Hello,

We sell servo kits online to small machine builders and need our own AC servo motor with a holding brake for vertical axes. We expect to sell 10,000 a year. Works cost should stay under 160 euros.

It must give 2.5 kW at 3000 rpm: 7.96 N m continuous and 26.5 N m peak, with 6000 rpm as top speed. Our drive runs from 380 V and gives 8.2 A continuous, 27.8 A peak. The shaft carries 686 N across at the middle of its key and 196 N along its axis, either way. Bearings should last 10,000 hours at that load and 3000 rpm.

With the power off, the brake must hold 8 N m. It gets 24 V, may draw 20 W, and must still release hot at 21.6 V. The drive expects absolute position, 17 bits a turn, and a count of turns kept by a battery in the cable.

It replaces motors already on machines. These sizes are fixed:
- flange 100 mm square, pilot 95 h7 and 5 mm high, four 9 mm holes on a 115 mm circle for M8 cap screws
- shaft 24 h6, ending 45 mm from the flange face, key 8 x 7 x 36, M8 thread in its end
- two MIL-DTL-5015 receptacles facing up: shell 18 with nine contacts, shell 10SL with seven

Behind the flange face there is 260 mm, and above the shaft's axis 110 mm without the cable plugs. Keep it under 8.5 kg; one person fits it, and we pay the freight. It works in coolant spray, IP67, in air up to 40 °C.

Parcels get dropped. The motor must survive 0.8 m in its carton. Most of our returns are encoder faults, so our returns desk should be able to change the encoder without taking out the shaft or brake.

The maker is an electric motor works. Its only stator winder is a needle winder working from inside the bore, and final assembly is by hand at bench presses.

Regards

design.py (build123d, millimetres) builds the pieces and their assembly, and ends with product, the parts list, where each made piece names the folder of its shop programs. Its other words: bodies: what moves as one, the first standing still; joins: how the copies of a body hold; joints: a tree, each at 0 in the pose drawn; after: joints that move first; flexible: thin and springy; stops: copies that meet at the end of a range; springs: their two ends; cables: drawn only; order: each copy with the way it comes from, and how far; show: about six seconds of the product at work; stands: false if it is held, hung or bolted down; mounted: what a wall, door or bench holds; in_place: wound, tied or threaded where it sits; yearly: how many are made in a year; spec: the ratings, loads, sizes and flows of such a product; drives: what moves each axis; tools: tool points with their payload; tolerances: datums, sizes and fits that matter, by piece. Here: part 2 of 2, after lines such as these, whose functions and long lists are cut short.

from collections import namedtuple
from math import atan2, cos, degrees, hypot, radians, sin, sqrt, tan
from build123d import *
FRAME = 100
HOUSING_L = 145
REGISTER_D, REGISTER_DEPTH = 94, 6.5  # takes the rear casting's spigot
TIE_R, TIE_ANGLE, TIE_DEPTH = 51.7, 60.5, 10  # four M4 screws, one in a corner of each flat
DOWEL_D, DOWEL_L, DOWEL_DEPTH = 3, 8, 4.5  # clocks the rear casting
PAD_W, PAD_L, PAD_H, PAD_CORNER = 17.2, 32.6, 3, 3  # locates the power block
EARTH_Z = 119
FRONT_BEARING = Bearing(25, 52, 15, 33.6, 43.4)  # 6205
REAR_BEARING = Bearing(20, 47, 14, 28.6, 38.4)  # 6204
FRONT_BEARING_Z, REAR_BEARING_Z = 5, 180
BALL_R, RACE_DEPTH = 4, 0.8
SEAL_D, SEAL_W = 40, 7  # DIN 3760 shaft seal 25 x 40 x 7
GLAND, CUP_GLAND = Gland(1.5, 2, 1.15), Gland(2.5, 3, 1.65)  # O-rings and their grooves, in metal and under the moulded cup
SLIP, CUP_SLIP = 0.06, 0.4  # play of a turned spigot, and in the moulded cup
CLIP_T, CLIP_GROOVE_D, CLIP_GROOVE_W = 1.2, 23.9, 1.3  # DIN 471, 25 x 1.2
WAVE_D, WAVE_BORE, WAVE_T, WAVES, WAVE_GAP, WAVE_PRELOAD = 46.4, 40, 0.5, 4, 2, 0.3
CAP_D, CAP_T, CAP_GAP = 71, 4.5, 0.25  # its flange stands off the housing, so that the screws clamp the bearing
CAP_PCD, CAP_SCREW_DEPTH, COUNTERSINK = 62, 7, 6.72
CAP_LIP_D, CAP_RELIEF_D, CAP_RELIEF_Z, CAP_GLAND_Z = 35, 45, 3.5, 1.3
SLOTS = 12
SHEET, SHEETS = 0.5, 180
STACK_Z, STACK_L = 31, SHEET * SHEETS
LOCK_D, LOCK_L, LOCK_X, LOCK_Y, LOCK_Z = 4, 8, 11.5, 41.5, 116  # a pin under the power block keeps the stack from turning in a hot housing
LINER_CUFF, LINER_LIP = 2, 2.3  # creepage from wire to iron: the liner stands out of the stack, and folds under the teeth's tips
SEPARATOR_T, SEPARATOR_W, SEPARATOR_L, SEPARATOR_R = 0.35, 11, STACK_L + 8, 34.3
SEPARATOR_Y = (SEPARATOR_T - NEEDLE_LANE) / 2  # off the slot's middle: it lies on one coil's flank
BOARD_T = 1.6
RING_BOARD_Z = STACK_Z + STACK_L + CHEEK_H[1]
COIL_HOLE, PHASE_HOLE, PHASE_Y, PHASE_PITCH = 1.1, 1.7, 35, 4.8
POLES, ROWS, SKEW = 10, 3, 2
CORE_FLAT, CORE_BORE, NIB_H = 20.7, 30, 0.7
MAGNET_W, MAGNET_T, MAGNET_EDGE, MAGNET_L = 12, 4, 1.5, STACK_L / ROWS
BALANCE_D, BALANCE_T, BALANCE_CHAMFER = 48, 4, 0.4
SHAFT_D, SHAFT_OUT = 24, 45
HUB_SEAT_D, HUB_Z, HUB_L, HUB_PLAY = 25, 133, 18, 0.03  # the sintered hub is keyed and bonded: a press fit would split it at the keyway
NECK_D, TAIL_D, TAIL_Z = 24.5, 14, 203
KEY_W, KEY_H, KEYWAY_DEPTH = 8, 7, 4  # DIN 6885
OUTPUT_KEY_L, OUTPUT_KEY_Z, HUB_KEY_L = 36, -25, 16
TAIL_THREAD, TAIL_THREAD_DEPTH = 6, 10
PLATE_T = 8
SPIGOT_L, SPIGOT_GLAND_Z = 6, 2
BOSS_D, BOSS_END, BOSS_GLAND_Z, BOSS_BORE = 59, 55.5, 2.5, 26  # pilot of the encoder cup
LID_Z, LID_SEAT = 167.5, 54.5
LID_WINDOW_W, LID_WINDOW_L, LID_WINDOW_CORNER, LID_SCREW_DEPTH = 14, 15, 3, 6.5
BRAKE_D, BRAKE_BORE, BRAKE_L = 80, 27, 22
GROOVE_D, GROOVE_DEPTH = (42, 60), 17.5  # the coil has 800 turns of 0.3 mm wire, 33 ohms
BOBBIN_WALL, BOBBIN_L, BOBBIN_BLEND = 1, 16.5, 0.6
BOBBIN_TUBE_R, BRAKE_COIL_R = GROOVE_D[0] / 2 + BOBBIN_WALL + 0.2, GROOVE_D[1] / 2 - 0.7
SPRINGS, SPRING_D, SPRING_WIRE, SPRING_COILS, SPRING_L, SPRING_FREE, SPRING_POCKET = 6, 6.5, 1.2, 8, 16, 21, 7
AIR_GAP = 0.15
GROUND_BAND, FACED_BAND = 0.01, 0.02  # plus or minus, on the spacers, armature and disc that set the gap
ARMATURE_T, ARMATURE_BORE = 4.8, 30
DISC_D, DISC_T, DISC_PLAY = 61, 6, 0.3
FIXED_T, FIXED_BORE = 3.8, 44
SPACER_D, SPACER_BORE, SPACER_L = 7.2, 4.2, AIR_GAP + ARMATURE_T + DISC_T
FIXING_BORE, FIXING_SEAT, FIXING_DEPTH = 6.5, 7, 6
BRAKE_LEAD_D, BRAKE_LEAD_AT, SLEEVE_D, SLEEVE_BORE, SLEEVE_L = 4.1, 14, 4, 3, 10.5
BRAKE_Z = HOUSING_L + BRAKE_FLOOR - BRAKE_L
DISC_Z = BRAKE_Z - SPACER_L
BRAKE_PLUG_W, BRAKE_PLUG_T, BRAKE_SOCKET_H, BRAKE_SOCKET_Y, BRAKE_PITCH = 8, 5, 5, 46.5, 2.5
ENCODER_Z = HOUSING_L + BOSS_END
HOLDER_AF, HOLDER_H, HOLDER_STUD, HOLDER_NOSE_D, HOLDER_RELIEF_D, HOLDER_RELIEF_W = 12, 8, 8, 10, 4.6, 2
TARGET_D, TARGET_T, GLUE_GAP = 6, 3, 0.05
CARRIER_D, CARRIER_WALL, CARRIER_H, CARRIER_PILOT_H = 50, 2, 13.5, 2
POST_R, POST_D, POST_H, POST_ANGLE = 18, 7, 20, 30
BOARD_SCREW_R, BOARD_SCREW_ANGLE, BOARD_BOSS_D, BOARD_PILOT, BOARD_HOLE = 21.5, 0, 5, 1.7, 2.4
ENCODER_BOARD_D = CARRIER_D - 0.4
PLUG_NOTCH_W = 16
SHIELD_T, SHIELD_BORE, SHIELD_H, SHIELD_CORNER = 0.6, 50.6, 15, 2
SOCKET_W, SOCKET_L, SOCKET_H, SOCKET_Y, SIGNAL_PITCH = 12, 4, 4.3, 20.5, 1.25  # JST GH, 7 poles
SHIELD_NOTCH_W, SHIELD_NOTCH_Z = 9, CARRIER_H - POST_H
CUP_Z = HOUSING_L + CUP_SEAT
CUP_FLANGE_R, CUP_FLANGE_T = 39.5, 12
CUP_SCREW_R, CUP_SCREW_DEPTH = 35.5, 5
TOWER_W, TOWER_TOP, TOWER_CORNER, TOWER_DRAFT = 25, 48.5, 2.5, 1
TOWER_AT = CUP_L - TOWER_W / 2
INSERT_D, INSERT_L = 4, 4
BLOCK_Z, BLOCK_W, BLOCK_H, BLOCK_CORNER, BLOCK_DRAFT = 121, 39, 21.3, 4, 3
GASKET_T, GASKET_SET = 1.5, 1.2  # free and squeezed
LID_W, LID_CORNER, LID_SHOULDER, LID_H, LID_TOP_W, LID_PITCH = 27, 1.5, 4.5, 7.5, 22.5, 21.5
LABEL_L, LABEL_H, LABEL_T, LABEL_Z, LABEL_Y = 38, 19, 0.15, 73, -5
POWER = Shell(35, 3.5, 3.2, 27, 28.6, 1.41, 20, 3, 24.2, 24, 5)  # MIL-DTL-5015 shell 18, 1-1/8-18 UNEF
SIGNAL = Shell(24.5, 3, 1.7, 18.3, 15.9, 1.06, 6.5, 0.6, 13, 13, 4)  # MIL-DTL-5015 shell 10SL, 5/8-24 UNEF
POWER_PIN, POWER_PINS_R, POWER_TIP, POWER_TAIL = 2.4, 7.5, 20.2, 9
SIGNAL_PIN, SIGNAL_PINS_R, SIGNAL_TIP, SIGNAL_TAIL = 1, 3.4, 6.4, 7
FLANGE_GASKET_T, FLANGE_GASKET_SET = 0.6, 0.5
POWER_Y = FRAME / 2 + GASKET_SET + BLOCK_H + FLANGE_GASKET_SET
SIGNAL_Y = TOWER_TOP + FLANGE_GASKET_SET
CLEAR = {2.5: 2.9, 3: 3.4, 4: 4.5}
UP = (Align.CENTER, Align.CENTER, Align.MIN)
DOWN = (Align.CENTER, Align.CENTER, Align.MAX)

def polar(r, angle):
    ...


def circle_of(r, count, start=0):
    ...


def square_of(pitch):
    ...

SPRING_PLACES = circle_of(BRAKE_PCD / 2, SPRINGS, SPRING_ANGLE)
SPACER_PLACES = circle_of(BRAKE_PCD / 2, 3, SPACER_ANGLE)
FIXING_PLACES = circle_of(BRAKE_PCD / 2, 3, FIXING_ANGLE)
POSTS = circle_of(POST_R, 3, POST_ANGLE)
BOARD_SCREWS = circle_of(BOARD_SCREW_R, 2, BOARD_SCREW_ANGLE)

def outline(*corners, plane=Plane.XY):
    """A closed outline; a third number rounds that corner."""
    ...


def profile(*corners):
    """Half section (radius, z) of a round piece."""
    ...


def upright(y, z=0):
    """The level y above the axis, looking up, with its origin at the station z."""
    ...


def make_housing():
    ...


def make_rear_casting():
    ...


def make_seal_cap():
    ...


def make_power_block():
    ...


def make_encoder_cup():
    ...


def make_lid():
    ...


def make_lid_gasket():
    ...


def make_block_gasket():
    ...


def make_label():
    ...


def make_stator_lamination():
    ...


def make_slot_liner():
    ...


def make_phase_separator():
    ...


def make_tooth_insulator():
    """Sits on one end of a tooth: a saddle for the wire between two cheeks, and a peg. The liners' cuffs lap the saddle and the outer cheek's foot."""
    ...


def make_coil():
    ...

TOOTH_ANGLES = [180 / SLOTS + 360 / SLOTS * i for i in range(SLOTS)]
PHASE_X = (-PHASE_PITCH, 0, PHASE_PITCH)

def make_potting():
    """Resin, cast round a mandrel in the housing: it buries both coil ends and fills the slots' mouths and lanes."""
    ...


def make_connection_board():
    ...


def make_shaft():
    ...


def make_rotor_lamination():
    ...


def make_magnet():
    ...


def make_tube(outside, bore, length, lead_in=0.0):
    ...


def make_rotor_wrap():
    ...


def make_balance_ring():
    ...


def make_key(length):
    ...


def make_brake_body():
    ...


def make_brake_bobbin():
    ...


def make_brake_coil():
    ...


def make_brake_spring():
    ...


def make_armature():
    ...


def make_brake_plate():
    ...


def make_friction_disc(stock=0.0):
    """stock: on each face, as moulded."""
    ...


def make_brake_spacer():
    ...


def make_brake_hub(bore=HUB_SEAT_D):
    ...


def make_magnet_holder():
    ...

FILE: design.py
def make_encoder_carrier():
    r, pilot_r, throat_r = CARRIER_D / 2, BOSS_BORE / 2 - 0.1, TAIL_D / 2 + 0.6
    with BuildPart() as carrier:
        revolve(profile((throat_r, CARRIER_WALL), (throat_r + 0.05, 0), (pilot_r - 1.5, 0), (pilot_r - 1.4, -CARRIER_PILOT_H), (pilot_r - 0.3, -CARRIER_PILOT_H),
                        (pilot_r, 0.3 - CARRIER_PILOT_H), (pilot_r, 0), (r, 0), (r - 0.2, CARRIER_H), (r - CARRIER_WALL + 0.2, CARRIER_H),
                        (r - CARRIER_WALL, CARRIER_WALL, 0.6)), Axis.Z)
        with Locations(*POSTS):
            Cone(POST_D / 2, POST_D / 2 - 0.25, POST_H, align=UP)
            Cone(CLEAR[3] / 2 + 0.2, CLEAR[3] / 2, POST_H, align=UP, mode=Mode.SUBTRACT)
        with Locations(*BOARD_SCREWS):
            Cone(BOARD_BOSS_D / 2 + 0.2, BOARD_BOSS_D / 2, CARRIER_H, align=UP)
        with Locations(*[(x, y, CARRIER_H) for x, y in BOARD_SCREWS]):
            Cone(BOARD_PILOT / 2 - 0.07, BOARD_PILOT / 2, 7, align=DOWN, mode=Mode.SUBTRACT)
        low, half = CARRIER_H - SOCKET_H - 1, PLUG_NOTCH_W / 2
        extrude(outline((0.3 - half, low), (half - 0.3, low), (half, CARRIER_H), (-half, CARRIER_H), plane=Plane.XZ.offset(-r)), 5, mode=Mode.SUBTRACT)
    return carrier.part


def make_encoder_board():
    """Its parts face the magnet, so it lies turned over about y."""
    with BuildPart() as board:
        with BuildSketch():
            Circle(ENCODER_BOARD_D / 2)
            with Locations(*POSTS):
                Circle(POST_D / 2, mode=Mode.SUBTRACT)
            with Locations(*[(-x, y) for x, y in BOARD_SCREWS]):
                Circle(BOARD_HOLE / 2, mode=Mode.SUBTRACT)
        extrude(amount=BOARD_T)
    return board.part


def shield_cup():
    r = SHIELD_BORE / 2
    return profile((0, 0), (r, 0, SHIELD_CORNER), (r, -SHIELD_H), (r + SHIELD_T, -SHIELD_H), (r + SHIELD_T, SHIELD_T, SHIELD_CORNER + SHIELD_T), (0, SHIELD_T))


def make_shield():
    with BuildPart() as shield:
        revolve(shield_cup(), Axis.Z)
        with Locations(*POSTS):
            Hole(CLEAR[3] / 2)
        with BuildSketch(upright(0, SHIELD_NOTCH_Z - SHIELD_H / 2)):  # way of the leads
            RectangleRounded(SHIELD_NOTCH_W, SHIELD_H, 1)
        extrude(amount=SHIELD_BORE, mode=Mode.SUBTRACT)
    return shield.part


# ================================================================ bought parts

def make_cap_screw(d, length):
    head, key = {3: (5.5, 2.5), 4: (7, 3)}[d]
    with BuildPart() as screw:
        revolve(profile((0, -length), (0.38 * d, -length), (d / 2, 0.12 * d - length), (d / 2, 0), (head / 2, 0), (head / 2, 0.9 * d), (0.45 * head, d), (0, d)), Axis.Z)
        with BuildSketch(Plane.XY.offset(d)):
            RegularPolygon(key / 2, 6, major_radius=False)
        extrude(amount=-0.55 * d, mode=Mode.SUBTRACT)
    return screw.part


def make_pan_screw(d, length):
    head, high = {2.2: (4, 1.6), 2.5: (5, 2.1), 3: (5.6, 2.4), 4: (8, 3.1)}[d]
    with BuildPart() as screw:
        revolve(profile((0, -length), (0.38 * d, -length), (d / 2, 0.12 * d - length), (d / 2, 0), (head / 2, 0), (head / 2, high, 0.5 * high), (0, high)), Axis.Z)
        with BuildSketch(Plane.XY.offset(high)):
            Rectangle(d, 0.25 * d)
            Rectangle(0.25 * d, d)
        extrude(amount=-0.6 * high, mode=Mode.SUBTRACT)
    return screw.part


def make_countersunk_screw(length):
    with BuildPart() as screw:
        revolve(profile((0, -length), (1.15, -length), (1.5, 0.35 - length), (1.5, -1.86), (3.36, 0), (0, 0)), Axis.Z)
        with BuildSketch():
            RegularPolygon(1, 6, major_radius=False)
        extrude(amount=-1.3, mode=Mode.SUBTRACT)
    return screw.part


def make_insert():
    with BuildPart() as insert:
        Cylinder(INSERT_D / 2, INSERT_L, align=DOWN)
        Hole(3 / 2)
    return insert.part


def make_pin(d, length, lead_in=0.3):
    with BuildPart() as pin:
        Cylinder(d / 2, length, align=UP)
        chamfer(pin.edges().filter_by(GeomType.CIRCLE), lead_in)
    return pin.part


def make_inner_ring(bearing):
    bore, _, width, inner, _ = bearing
    with BuildPart() as ring:
        add(make_tube(inner, bore, width, 0.4))
        with Locations((0, 0, width / 2)):
            Torus(inner / 2 + BALL_R - RACE_DEPTH, BALL_R + 0.02, mode=Mode.SUBTRACT)
    return ring.part


def make_outer_ring(bearing):
    _, outside, width, inner, outer = bearing
    with BuildPart() as ring:
        revolve(profile((outer / 2, 0), (outside / 2 - 0.4, 0), (outside / 2, 0.4), (outside / 2, width - 0.4), (outside / 2 - 0.4, width), (outer / 2, width),
                        (outer / 2, width - 0.5), (inner / 2 + 0.05, width - 0.5), (inner / 2 + 0.05, 0.5), (outer / 2, 0.5)), Axis.Z)
        with Locations((0, 0, width / 2)):
            Torus(inner / 2 + BALL_R - RACE_DEPTH, BALL_R)
    return ring.part


def make_circlip():
    with BuildPart() as clip:
        with BuildSketch():
            with Locations((0, -0.6)):
                Circle(CLIP_GROOVE_D / 2 + 2.4)
            with GridLocations(5.6, 1, 2, 1):
                with Locations((0, CLIP_GROOVE_D / 2 + 1.9)):
                    Circle(2.2)
                    Circle(1, mode=Mode.SUBTRACT)
            Circle(CLIP_GROOVE_D / 2, mode=Mode.SUBTRACT)
            Rectangle(1.6, CLIP_GROOVE_D, align=(Align.CENTER, Align.MIN), mode=Mode.SUBTRACT)
        extrude(amount=CLIP_T)
    return clip.part


def make_wave_washer():
    """Free, it stands 3 high and gives 125 N in its gap; it is drawn only a little higher than it sits"""
    rise, middle = WAVE_GAP + WAVE_PRELOAD - WAVE_T, (WAVE_D + WAVE_BORE) / 4
    with BuildPart() as washer:
        for half in (0, 180):
            for angle in range(half, half + 181, 9):
                with BuildSketch(Plane.XZ.rotated((0, 0, angle))):
                    with Locations((middle, WAVE_T / 2 + rise * (1 - cos(radians(WAVES * angle))) / 2)):
                        Rectangle((WAVE_D - WAVE_BORE) / 2, WAVE_T)
            loft(ruled=True)
    return washer.part


def make_shaft_seal():
    """Its open side faces outward, so that water and gear oil press the lip on."""
    r, shaft = SEAL_D / 2, FRONT_BEARING.bore / 2
    with BuildPart() as seal:
        revolve(profile((r, 0), (r, SEAL_W), (r - 1.5, SEAL_W), (r - 1.5, 1.5), (shaft + 2.4, 1.5), (shaft + 2.4, 6), (shaft + 0.9, 6), (shaft - 0.2, 5),
                        (shaft + 1, 2.5), (shaft + 0.6, 0)), Axis.Z)
    return seal.part


def make_o_ring(spigot_d, size=GLAND):
    with BuildPart() as ring:
        Torus(spigot_d / 2 - size.depth + size.cord / 2, size.cord / 2)
    return ring.part


POWER_PINS = [(0, 0), *circle_of(POWER_PINS_R, 8)]
SIGNAL_PINS = [(0, 0), *circle_of(SIGNAL_PINS_R, 6)]


def make_receptacle(sizes, pins, pin_d):
    flange, corner, thick, holes, thread, pitch, high, nose, bore, rear, rear_l = sizes
    top, root = thick + high, thread / 2 - 0.6 * pitch
    turns = [top - nose - pitch * i for i in range(int((high - nose - 1) / pitch))]
    teeth = [c for z in turns for c in ((root, z), (thread / 2, z - 0.4 * pitch), (thread / 2, z - 0.55 * pitch))]
    with BuildPart() as shell:
        with BuildSketch():
            RectangleRounded(flange, flange, corner)
            with Locations(*square_of(holes)):
                Circle(3.2 / 2, mode=Mode.SUBTRACT)
        extrude(amount=thick)
        revolve(profile((0, -rear_l), (rear / 2, -rear_l), (rear / 2, 0.5), (thread / 2, 0.5), (thread / 2, turns[-1] - 1.4 * pitch), (root, turns[-1] - pitch),
                        *reversed(teeth), (root, top - 0.2), (root - 0.2, top), (bore / 2, top), (bore / 2, top - 0.7 * high), (0, top - 0.7 * high)), Axis.Z)
        with Locations((0, bore / 2, top - 0.8)):  # key
            Box(0.07 * thread, 0.08 * thread, 0.7 * high, align=DOWN)
        with Locations(*pins):
            Hole(pin_d / 2)
    return shell.part


def make_contact(d, tip, tail):
    with BuildPart() as contact:
        revolve(profile((0, tip), (d / 2, tip, 0.45 * d), (d / 2, -tail), (0, -tail)), Axis.Z)
    return contact.part


def make_flange_gasket(sizes):
    flange, corner, _, holes, *_, rear, _ = sizes
    with BuildPart() as gasket:
        with BuildSketch():
            RectangleRounded(flange, flange, corner)
            Circle(rear / 2 + 0.1, mode=Mode.SUBTRACT)
            with Locations(*square_of(holes)):
                Circle(3.2 / 2, mode=Mode.SUBTRACT)
        extrude(amount=FLANGE_GASKET_T)
    return gasket.part


def make_phase_terminal():
    """A crimp barrel that lies on the board, with a pin through it."""
    with BuildPart() as terminal:
        with Locations((0, 2.5, 0)):
            Box(2.8, 7, 2.8, align=UP)
        fillet(terminal.edges().filter_by(Axis.Y).group_by(Axis.Z)[-1], 1.2)
        Cylinder(PHASE_HOLE / 2 - 0.1, BOARD_T, align=DOWN)
    return terminal.part


EARTH_LUG_T, EARTH_BARREL_D, EARTH_BARREL_L, EARTH_LOOP_R, WASHER_T = 0.8, 3.2, 4.5, 6.2, 0.5


def make_earth_lug():
    """A flag terminal: its barrel lies beside the eye."""
    with BuildPart() as lug:
        with BuildSketch():
            Circle(4)
            Rectangle(EARTH_LOOP_R, EARTH_BARREL_L, align=Align.MIN)
            Circle(4.3 / 2, mode=Mode.SUBTRACT)
        extrude(amount=EARTH_LUG_T)
        with Locations((EARTH_LOOP_R, 0, 0)):
            Box(EARTH_BARREL_D, EARTH_BARREL_L, EARTH_BARREL_D, align=(Align.CENTER, Align.MIN, Align.MIN))
        fillet(lug.edges().filter_by(Axis.Y).group_by(Axis.Z)[-1], 1.4)
    return lug.part


def make_socket(wide, thick, deep):
    """A keyed socket that opens toward z."""
    with BuildPart() as socket:
        Box(wide, thick, deep, align=UP)
        with BuildSketch(Plane.XY.offset(deep)):
            Rectangle(wide - 1.4, thick - 1.6)
            Rectangle(1.6, thick / 2 - 0.3, align=(Align.CENTER, Align.MIN))
        extrude(amount=1 - deep, mode=Mode.SUBTRACT)
    return socket.part


PLUG_GRIP = 2


def make_plug(wide, thick, deep):
    """The plug of that socket, with its origin at the socket's mouth."""
    with BuildPart() as plug:
        Box(wide, thick, PLUG_GRIP, align=UP)
        with BuildSketch():
            Rectangle(wide - 1.4, thick - 1.6)
            Rectangle(1.6, thick / 2 - 0.3, align=(Align.CENTER, Align.MIN))
        extrude(amount=1.2 - deep)
    return plug.part


# ================================================================ assembly

AXIS = Pos(0, 0, FRAME / 2) * Rot(90, 0, 0)
FLIP = Rot(0, 180, 0)


def on_axis(z, angle=0, x=0, y=0):
    return AXIS * Rot(0, 0, angle) * Pos(x, y, z)


def around(z, places):
    return [on_axis(z, 0, x, y) for x, y in places]


def on_top(y, z, places=((0, 0),)):
    return [Pos(a, b - z, FRAME / 2 + y) for a, b in places]


def point(x, y, z):
    return [x, -z, FRAME / 2 + y]


ROW_ANGLES = [SKEW * (row - 1) for row in range(ROWS)]
SIGNAL_Z = CUP_Z + TOWER_AT
BOARD_Z = ENCODER_Z + CARRIER_H
BOBBIN_Z = BRAKE_Z + GROOVE_DEPTH - BOBBIN_L
BRAKE_PLUG_Z = LID_Z - LID_WINDOW_L / 2 + BRAKE_PLUG_T / 2 + 0.3
SQUEEZE = GASKET_T - GASKET_SET
FLANGE_SQUEEZE = FLANGE_GASKET_T - FLANGE_GASKET_SET

if __name__ == "__main__":
    stator_lamination, rotor_lamination, magnet = make_stator_lamination(), make_rotor_lamination(), make_magnet()
    liner, separator, insulator, coil = make_slot_liner(), make_phase_separator(), make_tooth_insulator(), make_coil()
    balance_ring, spring, spacer, terminal = make_balance_ring(), make_brake_spring(), make_brake_spacer(), make_phase_terminal()
    power_contact, signal_contact = make_contact(POWER_PIN, POWER_TIP, POWER_TAIL), make_contact(SIGNAL_PIN, SIGNAL_TIP, SIGNAL_TAIL)
    tie_screw, plate_screw, fixing_screw, cup_screw = make_cap_screw(4, 16), make_cap_screw(4, 20), make_cap_screw(3, 20), make_cap_screw(3, 16)
    block_screw, lid_screw, signal_screw, shield_screw = make_pan_screw(3, 30), make_pan_screw(2.5, 10), make_pan_screw(3, 6), make_pan_screw(3, 25)
    board_screw, cap_screw, insert = make_pan_screw(2.2, 6.5), make_countersunk_screw(10), make_insert()
    assembly = Compound(children=[
        on_axis(0) * make_housing(),  # Housing-1
        on_axis(HOUSING_L) * make_rear_casting(),  # Rear casting-1
        on_axis(CUP_Z) * make_encoder_cup(),  # Encoder cup-1
        on_axis(0) * make_seal_cap(),  # Seal cap-1
        on_top(FRAME / 2 + GASKET_SET, BLOCK_Z)[0] * make_power_block(),  # Power block-1
        on_top(LID_SEAT, LID_Z)[0] * make_lid(),  # Lid-1
        on_axis(LABEL_Z, 0, -FRAME / 2, LABEL_Y) * Rot(0, -90, 0) * make_label(),  # Label-1
        *[on_axis(STACK_Z + SHEET * i, TOOTH_ANGLES[0]) * stator_lamination for i in range(SHEETS)],  # Stator lamination
        *[on_axis(STACK_Z - LINER_CUFF, a) * liner for a in TOOTH_ANGLES],  # Slot liner
        *[on_axis(STACK_Z + STACK_L, a) * insulator for a in TOOTH_ANGLES],  # Tooth insulator
        *[on_axis(STACK_Z, a) * Rot(180, 0, 0) * insulator for a in TOOTH_ANGLES],  # Tooth insulator
        *[on_axis(STACK_Z + STACK_L / 2, a) * coil for a in TOOTH_ANGLES],  # Coil
        *[on_axis(STACK_Z + STACK_L / 2, a + 180 / SLOTS, SEPARATOR_R, SEPARATOR_Y + SEPARATOR_T / 2) * Rot(90, 0, 0) * separator for a in TOOTH_ANGLES],  # Phase separator
        on_axis(STACK_Z + STACK_L / 2, TOOTH_ANGLES[0]) * make_potting(),  # Potting-1
        on_top(LOCK_Y, LOCK_Z, [(LOCK_X, 0)])[0] * make_pin(LOCK_D, LOCK_L, 0.4),  # Stator pin-1
        on_axis(RING_BOARD_Z) * make_connection_board(),  # Connection board-1
        *[on_axis(RING_BOARD_Z + BOARD_T, 0, x, PHASE_Y) * terminal for x in PHASE_X],  # Phase terminal
        on_axis(0) * make_shaft(),  # Shaft-1
        *[on_axis(STACK_Z + SHEET * i, ROW_ANGLES[i * ROWS // SHEETS]) * rotor_lamination for i in range(SHEETS)],  # Rotor lamination
        *[on_axis(STACK_Z + MAGNET_L * row, skew + 360 / POLES * i, CORE_FLAT) * magnet for row, skew in enumerate(ROW_ANGLES) for i in range(POLES)],  # Magnet
        on_axis(STACK_Z) * make_rotor_wrap(),  # Rotor wrap-1
        *[on_axis(z) * balance_ring for z in (STACK_Z - BALANCE_T, STACK_Z + STACK_L)],  # Balance ring
        on_top(SHAFT_D / 2 - KEYWAY_DEPTH, OUTPUT_KEY_Z)[0] * make_key(OUTPUT_KEY_L),  # Output key-1
        on_top(HUB_SEAT_D / 2 - KEYWAY_DEPTH, HUB_Z + HUB_L / 2)[0] * make_key(HUB_KEY_L),  # Hub key-1
        on_axis(FRONT_BEARING_Z) * make_inner_ring(FRONT_BEARING),  # Front bearing inner ring-1
        on_axis(FRONT_BEARING_Z) * make_outer_ring(FRONT_BEARING),  # Front bearing outer ring-1
        on_axis(REAR_BEARING_Z) * make_inner_ring(REAR_BEARING),  # Rear bearing inner ring-1
        on_axis(REAR_BEARING_Z) * make_outer_ring(REAR_BEARING),  # Rear bearing outer ring-1
        on_axis(FRONT_BEARING_Z - CLIP_T) * make_circlip(),  # Circlip-1
        on_axis(REAR_BEARING_Z + REAR_BEARING.width - WAVE_PRELOAD / 2) * make_wave_washer(),  # Wave washer-1
        on_axis(SEAL_W - CAP_T) * FLIP * make_shaft_seal(),  # Shaft seal-1
        on_axis(CAP_GLAND_Z + GLAND.width / 2) * make_o_ring(FRONT_BEARING.outside - SLIP),  # Cap O-ring-1
        on_axis(HOUSING_L - SPIGOT_GLAND_Z - GLAND.width / 2) * make_o_ring(REGISTER_D - SLIP),  # Housing O-ring-1
        on_axis(CUP_Z + BOSS_GLAND_Z + CUP_GLAND.width / 2) * make_o_ring(BOSS_D, CUP_GLAND),  # Cup O-ring-1
        on_axis(HOUSING_L - DOWEL_L / 2, 90 - TIE_ANGLE, TIE_R) * make_pin(DOWEL_D, DOWEL_L),  # Dowel-1
        on_axis(BRAKE_Z) * make_brake_body(),  # Brake body-1
        on_axis(BOBBIN_Z) * make_brake_bobbin(),  # Brake bobbin-1
        on_axis(BOBBIN_Z + BOBBIN_WALL + 0.15) * make_brake_coil(),  # Brake coil-1
        on_top(GROOVE_D[1] / 2, BRAKE_Z + BRAKE_LEAD_AT)[0] * make_tube(SLEEVE_D, SLEEVE_BORE, SLEEVE_L),  # Lead sleeve-1
        *[place * spring for place in around(BRAKE_Z - AIR_GAP, SPRING_PLACES)],  # Brake spring
        on_axis(DISC_Z + DISC_T) * make_armature(),  # Armature-1
        on_axis(DISC_Z) * make_friction_disc(),  # Friction disc-1
        on_axis(DISC_Z - FIXED_T) * make_brake_plate(),  # Brake plate-1
        *[place * spacer for place in around(DISC_Z, SPACER_PLACES)],  # Brake spacer
        on_axis(HUB_Z) * make_brake_hub(),  # Brake hub-1
        on_top(BRAKE_SOCKET_Y, BRAKE_PLUG_Z)[0] * make_socket(BRAKE_PLUG_W, BRAKE_PLUG_T, BRAKE_SOCKET_H),  # Brake socket-1
        on_top(BRAKE_SOCKET_Y + BRAKE_SOCKET_H, BRAKE_PLUG_Z)[0] * make_plug(BRAKE_PLUG_W, BRAKE_PLUG_T, BRAKE_SOCKET_H),  # Brake plug-1
        on_axis(TAIL_Z) * make_magnet_holder(),  # Magnet holder-1
        on_axis(TAIL_Z + HOLDER_H - TARGET_T) * make_pin(TARGET_D, TARGET_T, 0.15),  # Encoder magnet-1
        on_axis(ENCODER_Z) * make_encoder_carrier(),  # Encoder carrier-1
        on_axis(BOARD_Z + BOARD_T) * FLIP * make_encoder_board(),  # Encoder board-1
        on_top(SOCKET_Y - SOCKET_L, BOARD_Z - SOCKET_H / 2)[0] * make_socket(SOCKET_W, SOCKET_H, SOCKET_L),  # Encoder socket-1
        on_top(SOCKET_Y, BOARD_Z - SOCKET_H / 2)[0] * make_plug(SOCKET_W, SOCKET_H, SOCKET_L),  # Encoder plug-1
        on_axis(ENCODER_Z + POST_H) * make_shield(),  # Shield-1
        on_top(POWER_Y, BLOCK_Z)[0] * make_receptacle(POWER, POWER_PINS, POWER_PIN),  # Power receptacle-1
        *[place * power_contact for place in on_top(POWER_Y, BLOCK_Z, POWER_PINS)],  # Power contact
        on_top(SIGNAL_Y, SIGNAL_Z)[0] * make_receptacle(SIGNAL, SIGNAL_PINS, SIGNAL_PIN),  # Encoder receptacle-1
        *[place * signal_contact for place in on_top(SIGNAL_Y, SIGNAL_Z, SIGNAL_PINS)],  # Encoder contact
        on_top(FRAME / 2 - SQUEEZE / 2, BLOCK_Z)[0] * make_block_gasket(),  # Block gasket-1
        on_top(LID_SEAT - SQUEEZE / 2, LID_Z)[0] * make_lid_gasket(),  # Lid gasket-1
        on_top(POWER_Y - FLANGE_GASKET_T + FLANGE_SQUEEZE / 2, BLOCK_Z)[0] * make_flange_gasket(POWER),  # Power gasket-1
        on_top(SIGNAL_Y - FLANGE_GASKET_T + FLANGE_SQUEEZE / 2, SIGNAL_Z)[0] * make_flange_gasket(SIGNAL),  # Encoder gasket-1
        on_top(FRAME / 2 + PAD_H, EARTH_Z)[0] * make_earth_lug(),  # Earth lug-1
        on_top(FRAME / 2 + PAD_H + EARTH_LUG_T, EARTH_Z)[0] * make_tube(9, 4.3, WASHER_T),  # Earth washer-1
        on_top(FRAME / 2 + PAD_H + EARTH_LUG_T + WASHER_T, EARTH_Z)[0] * make_pan_screw(4, 8),  # Earth screw-1
        *[place * tie_screw for place in around(HOUSING_L + PLATE_T, circle_of(TIE_R, 4, TIE_ANGLE))],  # Corner screw
        *[place * FLIP * cap_screw for place in around(-CAP_T, circle_of(CAP_PCD / 2, 4))],  # Seal cap screw
        *[place * FLIP * plate_screw for place in around(DISC_Z - FIXED_T, SPACER_PLACES)],  # Brake plate screw
        *[place * FLIP * fixing_screw for place in around(BRAKE_Z + FIXING_SEAT, FIXING_PLACES)],  # Brake fixing screw
        *[place * board_screw for place in around(BOARD_Z + BOARD_T, BOARD_SCREWS)],  # Board screw
        *[place * shield_screw for place in around(ENCODER_Z + POST_H + SHIELD_T, POSTS)],  # Shield screw
        *[place * cup_screw for place in around(CUP_Z + CUP_FLANGE_T, circle_of(CUP_SCREW_R, 4, 45))],  # Cup screw
        *[place * block_screw for place in on_top(POWER_Y + POWER.thick, BLOCK_Z, square_of(POWER.pitch))],  # Block screw
        *[place * lid_screw for place in on_top(LID_SEAT + LID_SHOULDER, LID_Z, square_of(LID_PITCH))],  # Lid screw
        *[place * insert for place in on_top(TOWER_TOP, SIGNAL_Z, square_of(SIGNAL.pitch))],  # Insert
        *[place * signal_screw for place in on_top(SIGNAL_Y + SIGNAL.thick, SIGNAL_Z, square_of(SIGNAL.pitch))],  # Receptacle screw
    ])


def copies(name, count):
    return [f"{name}-{i + 1}" for i in range(count)]


def put(names, way, travel):
    return {"put": [names] if isinstance(names, str) else names, "from": way, "travel": travel}


def lead(d, colour, *stations):
    """A wire inside the motor, through (x, y, z, direction) stations."""
    return {"d": d, "finish": colour + " plastic", "through": [["frame", point(x, y, z), way] for x, y, z, way in stations]}


FRONT, REAR, TOP, BOTTOM = [0, 1, 0], [0, -1, 0], [0, 0, 1], [0, 0, -1]
STATOR_SHEETS, ROTOR_SHEETS = copies("Stator lamination", SHEETS), copies("Rotor lamination", SHEETS)
LINERS, INSULATORS, COILS = copies("Slot liner", SLOTS), copies("Tooth insulator", 2 * SLOTS), copies("Coil", SLOTS)
SEPARATORS, MAGNETS = copies("Phase separator", SLOTS), copies("Magnet", POLES * ROWS)
# shell, flange and thread are those of MIL-DTL-5015; the pins lie evenly on a circle, not in a catalogue insert's pattern
POWER_UNIT = "box receptacle, MIL-DTL-5015 shell size 18, 9 pins, 500 V 23 A, IP67"
SIGNAL_UNIT = "box receptacle, MIL-DTL-5015 shell size 10SL, 7 pins, 5 V, IP67"
CUP_Y, SIGNAL_CUP_Y = POWER_Y - POWER_TAIL, SIGNAL_Y - SIGNAL_TAIL
PHASE_LEAD_Z, BRAKE_WAY_Y, BRAKE_LEAD_Z = RING_BOARD_Z + BOARD_T + 1.4, BRAKE_D / 2 + 1.6, BRAKE_Z + BRAKE_LEAD_AT
BRAKE_PLUG_TOP = BRAKE_SOCKET_Y + BRAKE_SOCKET_H + PLUG_GRIP
EARTH_Y, EARTH_LEAD_Z = FRAME / 2 + PAD_H + EARTH_BARREL_D / 2, EARTH_Z - EARTH_BARREL_L
SHIELD_END, SIGNAL_PLUG_Z = ENCODER_Z + POST_H + SHIELD_T, BOARD_Z - SOCKET_H / 2
LOOP_R, LOOP_Y = 2.45, (-5, 22.5)  # the encoder's leads hang in a loop behind the shield, so that cup and receptacle lift clear
LOOP_Z = (SHIELD_END + 0.55, SHIELD_END + 0.55 + 2 * LOOP_R)

product = {
    "name": "AC servo motor with holding brake, 100 mm frame, 2.5 kW",
    "yearly": 10000,
    "pieces": {
        "Housing": {"folder": "housing", "material": "aluminium A356", "finish": "black paint"},
        "Rear casting": {"folder": "rear_casting", "material": "aluminium A380", "finish": "black paint"},
        "Seal cap": {"folder": "seal_cap", "material": "aluminium A380", "finish": "aluminium"},
        "Power block": {"folder": "power_block", "material": "aluminium A380", "finish": "#26262b paint"},
        "Encoder cup": {"folder": "encoder_cup", "material": "PA6-GF30", "finish": "#2b2b31 plastic"},
        "Lid": {"folder": "lid", "material": "PA6-GF30", "finish": "#2b2b31 plastic"},
        "Label": {"folder": "label", "material": "PET", "finish": "#34373c plastic"},
        "Block gasket": {"folder": "block_gasket", "material": "rubber NBR", "finish": "black rubber"},
        "Lid gasket": {"folder": "lid_gasket", "material": "rubber NBR", "finish": "black rubber"},
        "Stator lamination": {"folder": "stator_lamination", "material": "electrical steel M400-50A", "finish": "steel"},
        # liners and separators are polyester film faced with aramid paper, class F
        "Slot liner": {"folder": "slot_liner", "material": "PET", "finish": "#efe9d2 plastic"},
        "Phase separator": {"folder": "phase_separator", "material": "PET", "finish": "#efe9d2 plastic"},
        "Tooth insulator": {"folder": "tooth_insulator", "material": "PBT-GF30 V0", "finish": "white plastic"},
        "Connection board": {"folder": "connection_board", "material": "FR4", "finish": "green plastic"},
        "Shaft": {"folder": "shaft", "material": "steel C45", "finish": "steel",
                  "threads": [{"male": False, "d": TAIL_THREAD, "pitch": 1, "from": [0, 0, TAIL_Z], "to": [0, 0, TAIL_Z - TAIL_THREAD_DEPTH]}]},
        "Rotor lamination": {"folder": "rotor_lamination", "material": "electrical steel M400-50A", "finish": "steel"},
        "Balance ring": {"folder": "balance_ring", "material": "brass C360", "finish": "brass"},
        "Brake body": {"folder": "brake_body", "material": "mild steel S235", "finish": "zinc steel"},
        "Brake bobbin": {"folder": "brake_bobbin", "material": "PBT-GF30", "finish": "white plastic"},
        "Brake spring": {"folder": "brake_spring", "material": "spring steel", "finish": "blackened steel"},
        "Armature": {"folder": "armature", "material": "mild steel S235", "finish": "blackened steel"},
        "Brake plate": {"folder": "brake_plate", "material": "mild steel S235", "finish": "blackened steel"},
        "Friction disc": {"folder": "friction_disc", "material": "bakelite", "finish": "#6b5a3e plastic"},  # a phenolic friction lining
        "Brake spacer": {"folder": "brake_spacer", "material": "sintered steel", "finish": "steel"},
        "Brake hub": {"folder": "brake_hub", "material": "sintered steel", "finish": "steel"},
        "Magnet holder": {"folder": "magnet_holder", "material": "brass C360", "finish": "brass",
                          "threads": [{"male": True, "d": TAIL_THREAD, "pitch": 1, "from": [0, 0, -HOLDER_RELIEF_W], "to": [0, 0, -HOLDER_STUD]}]},
        "Encoder carrier": {"folder": "encoder_carrier", "material": "PBT-GF30", "finish": "black plastic"},
        "Encoder board": {"folder": "encoder_board", "material": "FR4", "finish": "green plastic"},
        "Shield": {"folder": "shield", "material": "steel DC01", "finish": "zinc steel"},
        "Coil": {"bought": "enamelled copper wire 0.75 mm, class H, 56 turns", "material": "copper", "finish": "copper", "grams": 47},
        "Potting": {"bought": "two-part epoxy potting resin, filled, class F", "material": "epoxy", "finish": "#2a2622 plastic", "grams": 138},
        "Brake coil": {"bought": "enamelled copper wire 0.3 mm, 800 turns, 24 V 17.6 W", "material": "copper", "finish": "copper", "grams": 84},
        "Lead sleeve": {"bought": "silicone insulating sleeve 4 x 3, a bush for the brake's leads", "material": "silicone", "finish": "white rubber", "grams": 0.1},
        "Magnet": {"bought": "neodymium magnet N48SH, crowned, 12 x 4 x 30", "material": "neodymium", "finish": "nickel", "grams": 8.8},
        "Rotor wrap": {"bought": "aramid fibre tape, wound wet with epoxy", "material": "fabric", "finish": "#d6b945 plastic", "grams": 6},
        "Encoder magnet": {"bought": "MAGNET 6x3"},  # magnetised across its diameter
        "Output key": {"bought": "parallel key DIN 6885 A 8x7x36", "material": "steel C45", "finish": "steel", "grams": 15},
        "Hub key": {"bought": "parallel key DIN 6885 A 8x7x16", "material": "steel C45", "finish": "steel", "grams": 6},
        "Front bearing inner ring": {"bought": "BEARING 6205"},
        "Front bearing outer ring": {"bought": "BEARING 6205"},
        "Rear bearing inner ring": {"bought": "BEARING 6204"},
        "Rear bearing outer ring": {"bought": "BEARING 6204"},
        "Circlip": {"bought": "circlip DIN 471 25x1.2", "material": "spring steel", "finish": "blackened steel", "grams": 2, "flexible": True},
        "Wave washer": {"bought": "wave washer 40 x 46.4 x 0.5, 4 waves, free height 3", "material": "spring steel", "finish": "blackened steel", "grams": 1.7, "flexible": True},
        "Shaft seal": {"bought": "shaft seal DIN 3760 25x40x7 FKM", "material": "rubber FKM", "finish": "#4a2f26 rubber", "grams": 7},
        "Cap O-ring": {"bought": "ORING 49x1.5"},
        "Housing O-ring": {"bought": "ORING 91x1.5"},
        "Cup O-ring": {"bought": "ORING 55x2.5"},
        "Power gasket": {"bought": "flange gasket for MIL-DTL-5015 shell 18", "material": "rubber NBR", "finish": "black rubber", "grams": 0.6},
        "Encoder gasket": {"bought": "flange gasket for MIL-DTL-5015 shell 10SL", "material": "rubber NBR", "finish": "black rubber", "grams": 0.3},
        "Power receptacle": {"bought": POWER_UNIT, "material": "aluminium", "finish": "black paint", "grams": 28},
        "Power contact": {"bought": POWER_UNIT, "material": "brass", "finish": "chrome", "grams": 1.1},
        "Encoder receptacle": {"bought": SIGNAL_UNIT, "material": "aluminium", "finish": "black paint", "grams": 7},
        "Encoder contact": {"bought": SIGNAL_UNIT, "material": "brass", "finish": "chrome", "grams": 0.1},
        "Phase terminal": {"bought": "board-in crimp terminal 1.5 mm2, 20 A", "material": "brass", "finish": "zinc steel", "grams": 0.4},
        "Earth lug": {"bought": "earth flag terminal M4, 1.5 mm2", "material": "copper", "finish": "zinc steel", "grams": 0.7},
        "Brake socket": {"bought": "wire socket, 2 poles, 2.5 mm, 3 A", "material": "PA6", "finish": "white plastic", "grams": 0.3},
        "Brake plug": {"bought": "wire plug, 2 poles, 2.5 mm, 3 A", "material": "PA6", "finish": "white plastic", "grams": 0.3},
        "Encoder socket": {"bought": "board socket JST SM07B-GHS-TB, 1 A", "material": "PA6", "finish": "#e8dfc8 plastic", "grams": 0.3},
        "Encoder plug": {"bought": "wire plug JST GHR-07V-S, 1 A", "material": "PA6", "finish": "white plastic", "grams": 0.2},
        "Dowel": {"bought": "ISO2338 3x8"},
        "Stator pin": {"bought": "ISO2338 4x8"},
        "Insert": {"bought": "INSERT M3x4"},
        "Corner screw": {"bought": "ISO4762 M4x16", "finish": "blackened steel"},
        "Cup screw": {"bought": "ISO4762 M3x16", "finish": "blackened steel"},
        "Block screw": {"bought": "ISO7045 M3x30", "finish": "blackened steel"},
        "Lid screw": {"bought": "ISO7045 M2.5x10", "finish": "blackened steel"},
        "Receptacle screw": {"bought": "ISO7045 M3x6", "finish": "blackened steel"},
        "Seal cap screw": {"bought": "ISO10642 M3x10"},
        "Brake plate screw": {"bought": "ISO4762 M4x20"},
        "Brake fixing screw": {"bought": "ISO4762 M3x20"},
        "Shield screw": {"bought": "ISO7045 M3x25"},
        "Board screw": {"bought": "TAPPING 2.2x6.5"},
        "Earth screw": {"bought": "ISO7045 M4x8"},
        "Earth washer": {"bought": "DIN137 M4"},  # drawn flat, as tightened
    },
    "bodies": {
        "frame": ["Housing-1"],
        # the disc turns with the hub, and floats along it when the brake lifts
        "rotor": ["Shaft-1", *ROTOR_SHEETS, *MAGNETS, "Rotor wrap-1", *copies("Balance ring", 2), "Output key-1", "Hub key-1", "Brake hub-1", "Friction disc-1",
                  "Front bearing inner ring-1", "Rear bearing inner ring-1", "Circlip-1", "Magnet holder-1", "Encoder magnet-1"],
        "armature": ["Armature-1"],
    },

    "joins": [
        # the stator's sheets are bonded with baking varnish
        *[[a, b, "glue"] for a, b in zip(STATOR_SHEETS, STATOR_SHEETS[1:])],
        *[[sheet, "Housing-1", "press"] for sheet in STATOR_SHEETS],  # shrunk in, with the housing at 180 C
        ["Stator pin-1", "Housing-1", "press"],
        *[["Potting-1", piece, "glue"] for piece in ["Housing-1", *COILS]],
        *[[a, b, "glue"] for pieces in (LINERS, SEPARATORS, INSULATORS) for a, b in zip(pieces, 2 * COILS)],
        *[[insulator, STATOR_SHEETS[-1 if i < SLOTS else 0], "glue"] for i, insulator in enumerate(INSULATORS)],
        *[[piece, "Connection board-1", "solder"] for piece in COILS + copies("Phase terminal", 3)],
        *[[piece, "Shaft-1", "press"] for piece in ROTOR_SHEETS + copies("Balance ring", 2)],
        # a magnet is bonded to all the sheets of its row; the middle one is named
        *[[magnet, ROTOR_SHEETS[i // POLES * SHEETS // ROWS + SHEETS // ROWS // 2], "glue"] for i, magnet in enumerate(MAGNETS)],
        *[["Rotor wrap-1", magnet, "glue"] for magnet in MAGNETS],
        *[[key, "Shaft-1", "press"] for key in ("Output key-1", "Hub key-1")],  # tapped into P9 keyways
        *[[ring, "Shaft-1", "press"] for ring in ("Front bearing inner ring-1", "Rear bearing inner ring-1")],
        ["Brake hub-1", "Shaft-1", "glue"],
        ["Shaft seal-1", "Seal cap-1", "press"],
        ["Dowel-1", "Housing-1", "press"],
        ["Brake coil-1", "Brake bobbin-1", "glue"],
        ["Brake bobbin-1", "Brake body-1", "glue"],
        ["Lead sleeve-1", "Brake body-1", "glue"],
        ["Brake socket-1", "Rear casting-1", "glue"],  # a dab of silicone, which peels off
        ["Brake plug-1", "Brake socket-1", "press"],  # it latches
        ["Encoder magnet-1", "Magnet holder-1", "glue"],
        ["Encoder socket-1", "Encoder board-1", "solder"],
        ["Encoder plug-1", "Encoder socket-1", "press"],  # it latches
        *[[insert, "Encoder cup-1", "press"] for insert in copies("Insert", 4)],  # knurled, and melted in
        ["Label-1", "Housing-1", "glue"],
    ],
    "joints": [
        # the brake's coil draws the armature and its springs return it; it has no drive that stops between
        {"name": "brake", "type": "slide", "on": "frame", "moves": "armature", "at": point(0, 0, BRAKE_Z), "axis": REAR, "range": [0, AIR_GAP]},
        {"name": "shaft", "type": "hinge", "on": "frame", "moves": "rotor", "at": point(0, 0, 0), "axis": FRONT, "after": {"brake": AIR_GAP}},
    ],
    "stops": [{"joint": "brake", "at": 0, "between": ["Armature-1", "Friction disc-1"]},
              {"joint": "brake", "at": AIR_GAP, "between": ["Armature-1", "Brake body-1"]}],
    "springs": [{"copy": name, "from": ["armature", point(x, y, BRAKE_Z - AIR_GAP)], "to": ["frame", point(x, y, BRAKE_Z - AIR_GAP + SPRING_L)]}
                for name, (x, y) in zip(copies("Brake spring", SPRINGS), SPRING_PLACES)],
    "drives": [{"joint": "shaft", "by": ["Coil-1", "Magnet-1"], "rated": 7.96, "peak": 26.5, "speed": 3000 * 6, "brake": True}],
    "tools": [{"on": "Shaft-1", "at": point(0, 0, OUTPUT_KEY_Z), "payload_kg": 70}],
    # Supply, all from the servo drive, whose cabinet, with its fuses, is left out:
    #   U, V, W: 380 V, 8.2 A rated, 27.8 A peak; power contacts, 1.5 mm2 leads, connection board, twelve coils in star.
    #   Earth: power contact, 1.5 mm2 lead, lug and screw on the housing; the power block through its ledges.
    #   Brake: 24 V, 0.73 A from the drive's brake relay; power contacts, 0.35 mm2 pair, plug under the lid, brake coil.
    #   Encoder: 5 V, 0.1 A, RS-485 pair, 3.6 V battery pair and screen; encoder contacts, seven leads, plug on the encoder board.
    #   Stop: an outside contactor cuts U, V, W and the brake's 24 V, and the springs close the brake.
    "cables": [
        *[lead(2.4, colour, (a, CUP_Y, BLOCK_Z + b, BOTTOM), (x, FRAME / 2 - 3, PHASE_LEAD_Z, BOTTOM), (x, PHASE_Y + 6, PHASE_LEAD_Z, BOTTOM))
          for (a, b), x, colour in zip([polar(POWER_PINS_R, angle) for angle in (135, 90, 45)], PHASE_X, ("red", "white", "black"))],
        lead(2, "green", (-POWER_PINS_R, CUP_Y, BLOCK_Z, BOTTOM), (-EARTH_LOOP_R, CUP_Y - BLOCK_Z + EARTH_LEAD_Z, EARTH_LEAD_Z, FRONT),
             (0, EARTH_Y + 1.4, EARTH_LEAD_Z - EARTH_LOOP_R, [1, 0, 0]), (EARTH_LOOP_R, EARTH_Y, EARTH_LEAD_Z, REAR)),
        *[lead(1.3, colour, (max(side, 0) * POWER_PINS_R, CUP_Y, BLOCK_Z, BOTTOM), (side * PHASE_PITCH / 2, BRAKE_WAY_Y + 4.5, PHASE_LEAD_Z, BOTTOM),
               (side * PHASE_PITCH / 2, BRAKE_WAY_Y, PHASE_LEAD_Z + 4.5, REAR), (side * BRAKE_PITCH / 2, BRAKE_WAY_Y, BRAKE_PLUG_Z - 4.9, REAR),
               (side * BRAKE_PITCH / 2, BRAKE_SOCKET_Y, BRAKE_PLUG_Z, TOP)) for side, colour in ((1, "brown"), (-1, "blue"))],
        *[lead(1.3, colour, (side * BRAKE_PITCH / 2, BRAKE_PLUG_TOP, BRAKE_PLUG_Z, TOP), (side, BRAKE_PLUG_TOP + 4.85, (BRAKE_PLUG_Z + BRAKE_LEAD_Z) / 2, REAR),
               (side * 0.8, BRAKE_PLUG_TOP, BRAKE_LEAD_Z, BOTTOM), (side * 0.8, BRAKE_COIL_R, BRAKE_LEAD_Z, BOTTOM))
          for side, colour in ((1, "brown"), (-1, "blue"))],
        *[lead(0.8, colour, (a, SIGNAL_CUP_Y, SIGNAL_Z - b, BOTTOM), (x, LOOP_Y[1], LOOP_Z[1], BOTTOM), (x, LOOP_Y[0], LOOP_Z[1], BOTTOM),
               (x, LOOP_Y[0] - LOOP_R, LOOP_Z[0] + LOOP_R, FRONT), (x, LOOP_Y[0], LOOP_Z[0], TOP), (x, LOOP_Y[1], LOOP_Z[0], TOP),
               (x, LOOP_Y[1] + 2 * LOOP_R, (LOOP_Z[0] + SIGNAL_PLUG_Z) / 2, FRONT), (x, SOCKET_Y + PLUG_GRIP, SIGNAL_PLUG_Z, BOTTOM))
          for (a, b), x, colour in zip(sorted(SIGNAL_PINS), [SIGNAL_PITCH * i for i in range(-3, 4)], ("grey", "white", "brown", "purple", "blue", "black", "red"))],
    ],
    "order": [
        {"group": "housing", "steps": [
            {"put": ["Housing-1"]},
            {"group": "stator", "steps": [
                {"put": STATOR_SHEETS[:1]},
                *[put(sheet, REAR, 5) for sheet in STATOR_SHEETS[1:]],
                put(LINERS, REAR, STACK_L + 5),
                put(INSULATORS[:SLOTS], REAR, 10),
                put(INSULATORS[SLOTS:], FRONT, 10),
                {"put": COILS, "in_place": "wound"},
                put(SEPARATORS, REAR, STACK_L + 20)]},
            put("@stator", REAR, 130),
            put("Stator pin-1", TOP, 12),
            {"put": ["Potting-1"], "in_place": "poured"},
            put("Connection board-1", REAR, 20),
            put("Block gasket-1", TOP, 12),
            put("Power block-1", TOP, 12),
            put("Power gasket-1", TOP, 5),
            put("Earth lug-1", TOP, 25),
            put("Earth washer-1", TOP, 25),
            put("Earth screw-1", TOP, 30),
            {"group": "power receptacle", "steps": [{"put": ["Power receptacle-1"]}, put(copies("Power contact", len(POWER_PINS)), BOTTOM, 30)]},
            put("@power receptacle", TOP, 15),
            put(copies("Block screw", 4), TOP, 35),
            put(copies("Phase terminal", 3), REAR, 20),
            put("Dowel-1", REAR, 10)]},
        # the shaft is the base of the work, so that the force of each press goes through it alone
        {"put": ["Shaft-1"]},
        put("Balance ring-1", REAR, 180),
        *[put(sheet, REAR, 180) for sheet in ROTOR_SHEETS],
        *[put(magnet, [cos(radians(a)), 0, sin(radians(a))], 10)
          for magnet, a in zip(MAGNETS, [skew + 360 / POLES * i for skew in ROW_ANGLES for i in range(POLES)])],
        put("Balance ring-2", REAR, 90),
        {"put": ["Rotor wrap-1"], "in_place": "wound"},
        put("Hub key-1", TOP, 10),
        put("Brake hub-1", REAR, 75),
        {"group": "brake", "steps": [
            {"put": ["Brake body-1"]},
            {"group": "brake coil", "steps": [{"put": ["Brake bobbin-1"]}, {"put": ["Brake coil-1"], "in_place": "wound"}]},
            put("@brake coil", FRONT, 25),
            put("Lead sleeve-1", TOP, 12),
            put(copies("Brake spring", SPRINGS), FRONT, 20),
            put("Armature-1", FRONT, 10),
            put(copies("Brake spacer", 3), FRONT, 15),
            put("Friction disc-1", FRONT, 12),
            put("Brake plate-1", FRONT, 10),
            put(copies("Brake plate screw", 3), FRONT, 25)]},
        {"group": "rear end", "steps": [
            {"put": ["Rear casting-1"]},
            put("Wave washer-1", FRONT, 60),
            put(["Rear bearing inner ring-1", "Rear bearing outer ring-1"], FRONT, 60),
            put("@brake", FRONT, 45),
            put(copies("Brake fixing screw", 3), FRONT, 50),
            put("Housing O-ring-1", FRONT, 10)]},
        # the shaft stands on the anvil by its collar; a sleeve through the casting's bore presses the bearing's inner ring
        put("@rear end", REAR, 70),
        # the shaft is turned over onto its tail, which stands out of the rear casting, and the housing is lowered over it on guides
        put("@housing", FRONT, 200),
        put(copies("Corner screw", 4), REAR, 50),
        put(["Front bearing inner ring-1", "Front bearing outer ring-1"], FRONT, 70),
        put("Circlip-1", FRONT, 55),
        {"group": "cap", "steps": [{"put": ["Seal cap-1"]}, put("Shaft seal-1", FRONT, 12), put("Cap O-ring-1", REAR, 10)]},
        put("@cap", FRONT, 55),
        put(copies("Seal cap screw", 4), FRONT, 15),
        put("Brake socket-1", TOP, 12),  # the leads' crimped contacts are drawn up through the window and snapped into it
        put("Brake plug-1", TOP, 10),
        put("Lid gasket-1", TOP, 5),
        put("Lid-1", TOP, 10),
        put(copies("Lid screw", 4), TOP, 15),
        put("Encoder carrier-1", REAR, 10),
        put("Magnet holder-1", REAR, 30),
        put("Encoder magnet-1", REAR, 15),
        {"group": "encoder board", "steps": [{"put": ["Encoder board-1"]}, put("Encoder socket-1", FRONT, 5)]},
        put("@encoder board", REAR, 15),
        put(copies("Board screw", 2), REAR, 15),
        put("Encoder plug-1", TOP, 15),
        put("Shield-1", REAR, 20),
        put(copies("Shield screw", 3), REAR, 30),
        put("Cup O-ring-1", REAR, 40),
        {"group": "cup", "steps": [{"put": ["Encoder cup-1"]}, put(copies("Insert", 4), TOP, 8)]},
        put("@cup", REAR, 45),
        put(copies("Cup screw", 4), REAR, 45),
        put("Encoder gasket-1", TOP, 5),
        {"group": "encoder receptacle", "steps": [{"put": ["Encoder receptacle-1"]}, put(copies("Encoder contact", len(SIGNAL_PINS)), BOTTOM, 15)]},
        put("@encoder receptacle", TOP, 12),
        put(copies("Receptacle screw", 4), TOP, 12),
        put("Output key-1", TOP, 10),
        put("Label-1", [-1, 0, 0], 5),
    ],
    "show": [{"move": {"brake": AIR_GAP}, "seconds": 0.5}, {"move": {"shaft": 1080}, "seconds": 2.5}, {"move": {"shaft": 990}, "seconds": 0.7},
             {"move": {"shaft": 0}, "seconds": 2}, {"move": {"brake": 0}, "seconds": 0.5}],
    "tolerances": {name: {"general": "ISO 2768-mK", "datums": [[r, 0, 0]], "features": [{"at": [r, 0, thick], "place": band}]}
                   for name, r, thick, band in (("Brake spacer", (SPACER_D + SPACER_BORE) / 4, SPACER_L, GROUND_BAND),
                                                ("Armature", (DISC_D + FIXED_BORE) / 4, ARMATURE_T, GROUND_BAND),
                                                ("Friction disc", (DISC_D + FIXED_BORE) / 4, DISC_T, FACED_BAND))},
    "stands": False,
    "mounted": ["Housing-1"],
    "spec": {"grams": 7500, "volts": 380, "watts": 2500, "ip": 67, "mates": [["Housing-1", "PCD 115"]],
             "loads": [{"on": "Shaft-1", "newtons": 686, "way": BOTTOM, "at": point(0, 0, OUTPUT_KEY_Z)},
                       {"on": "Shaft-1", "newtons": 196, "way": REAR, "at": point(0, 0, -SHAFT_OUT)},
                       {"joint": "shaft", "newton_metres": 26.5}]},
}
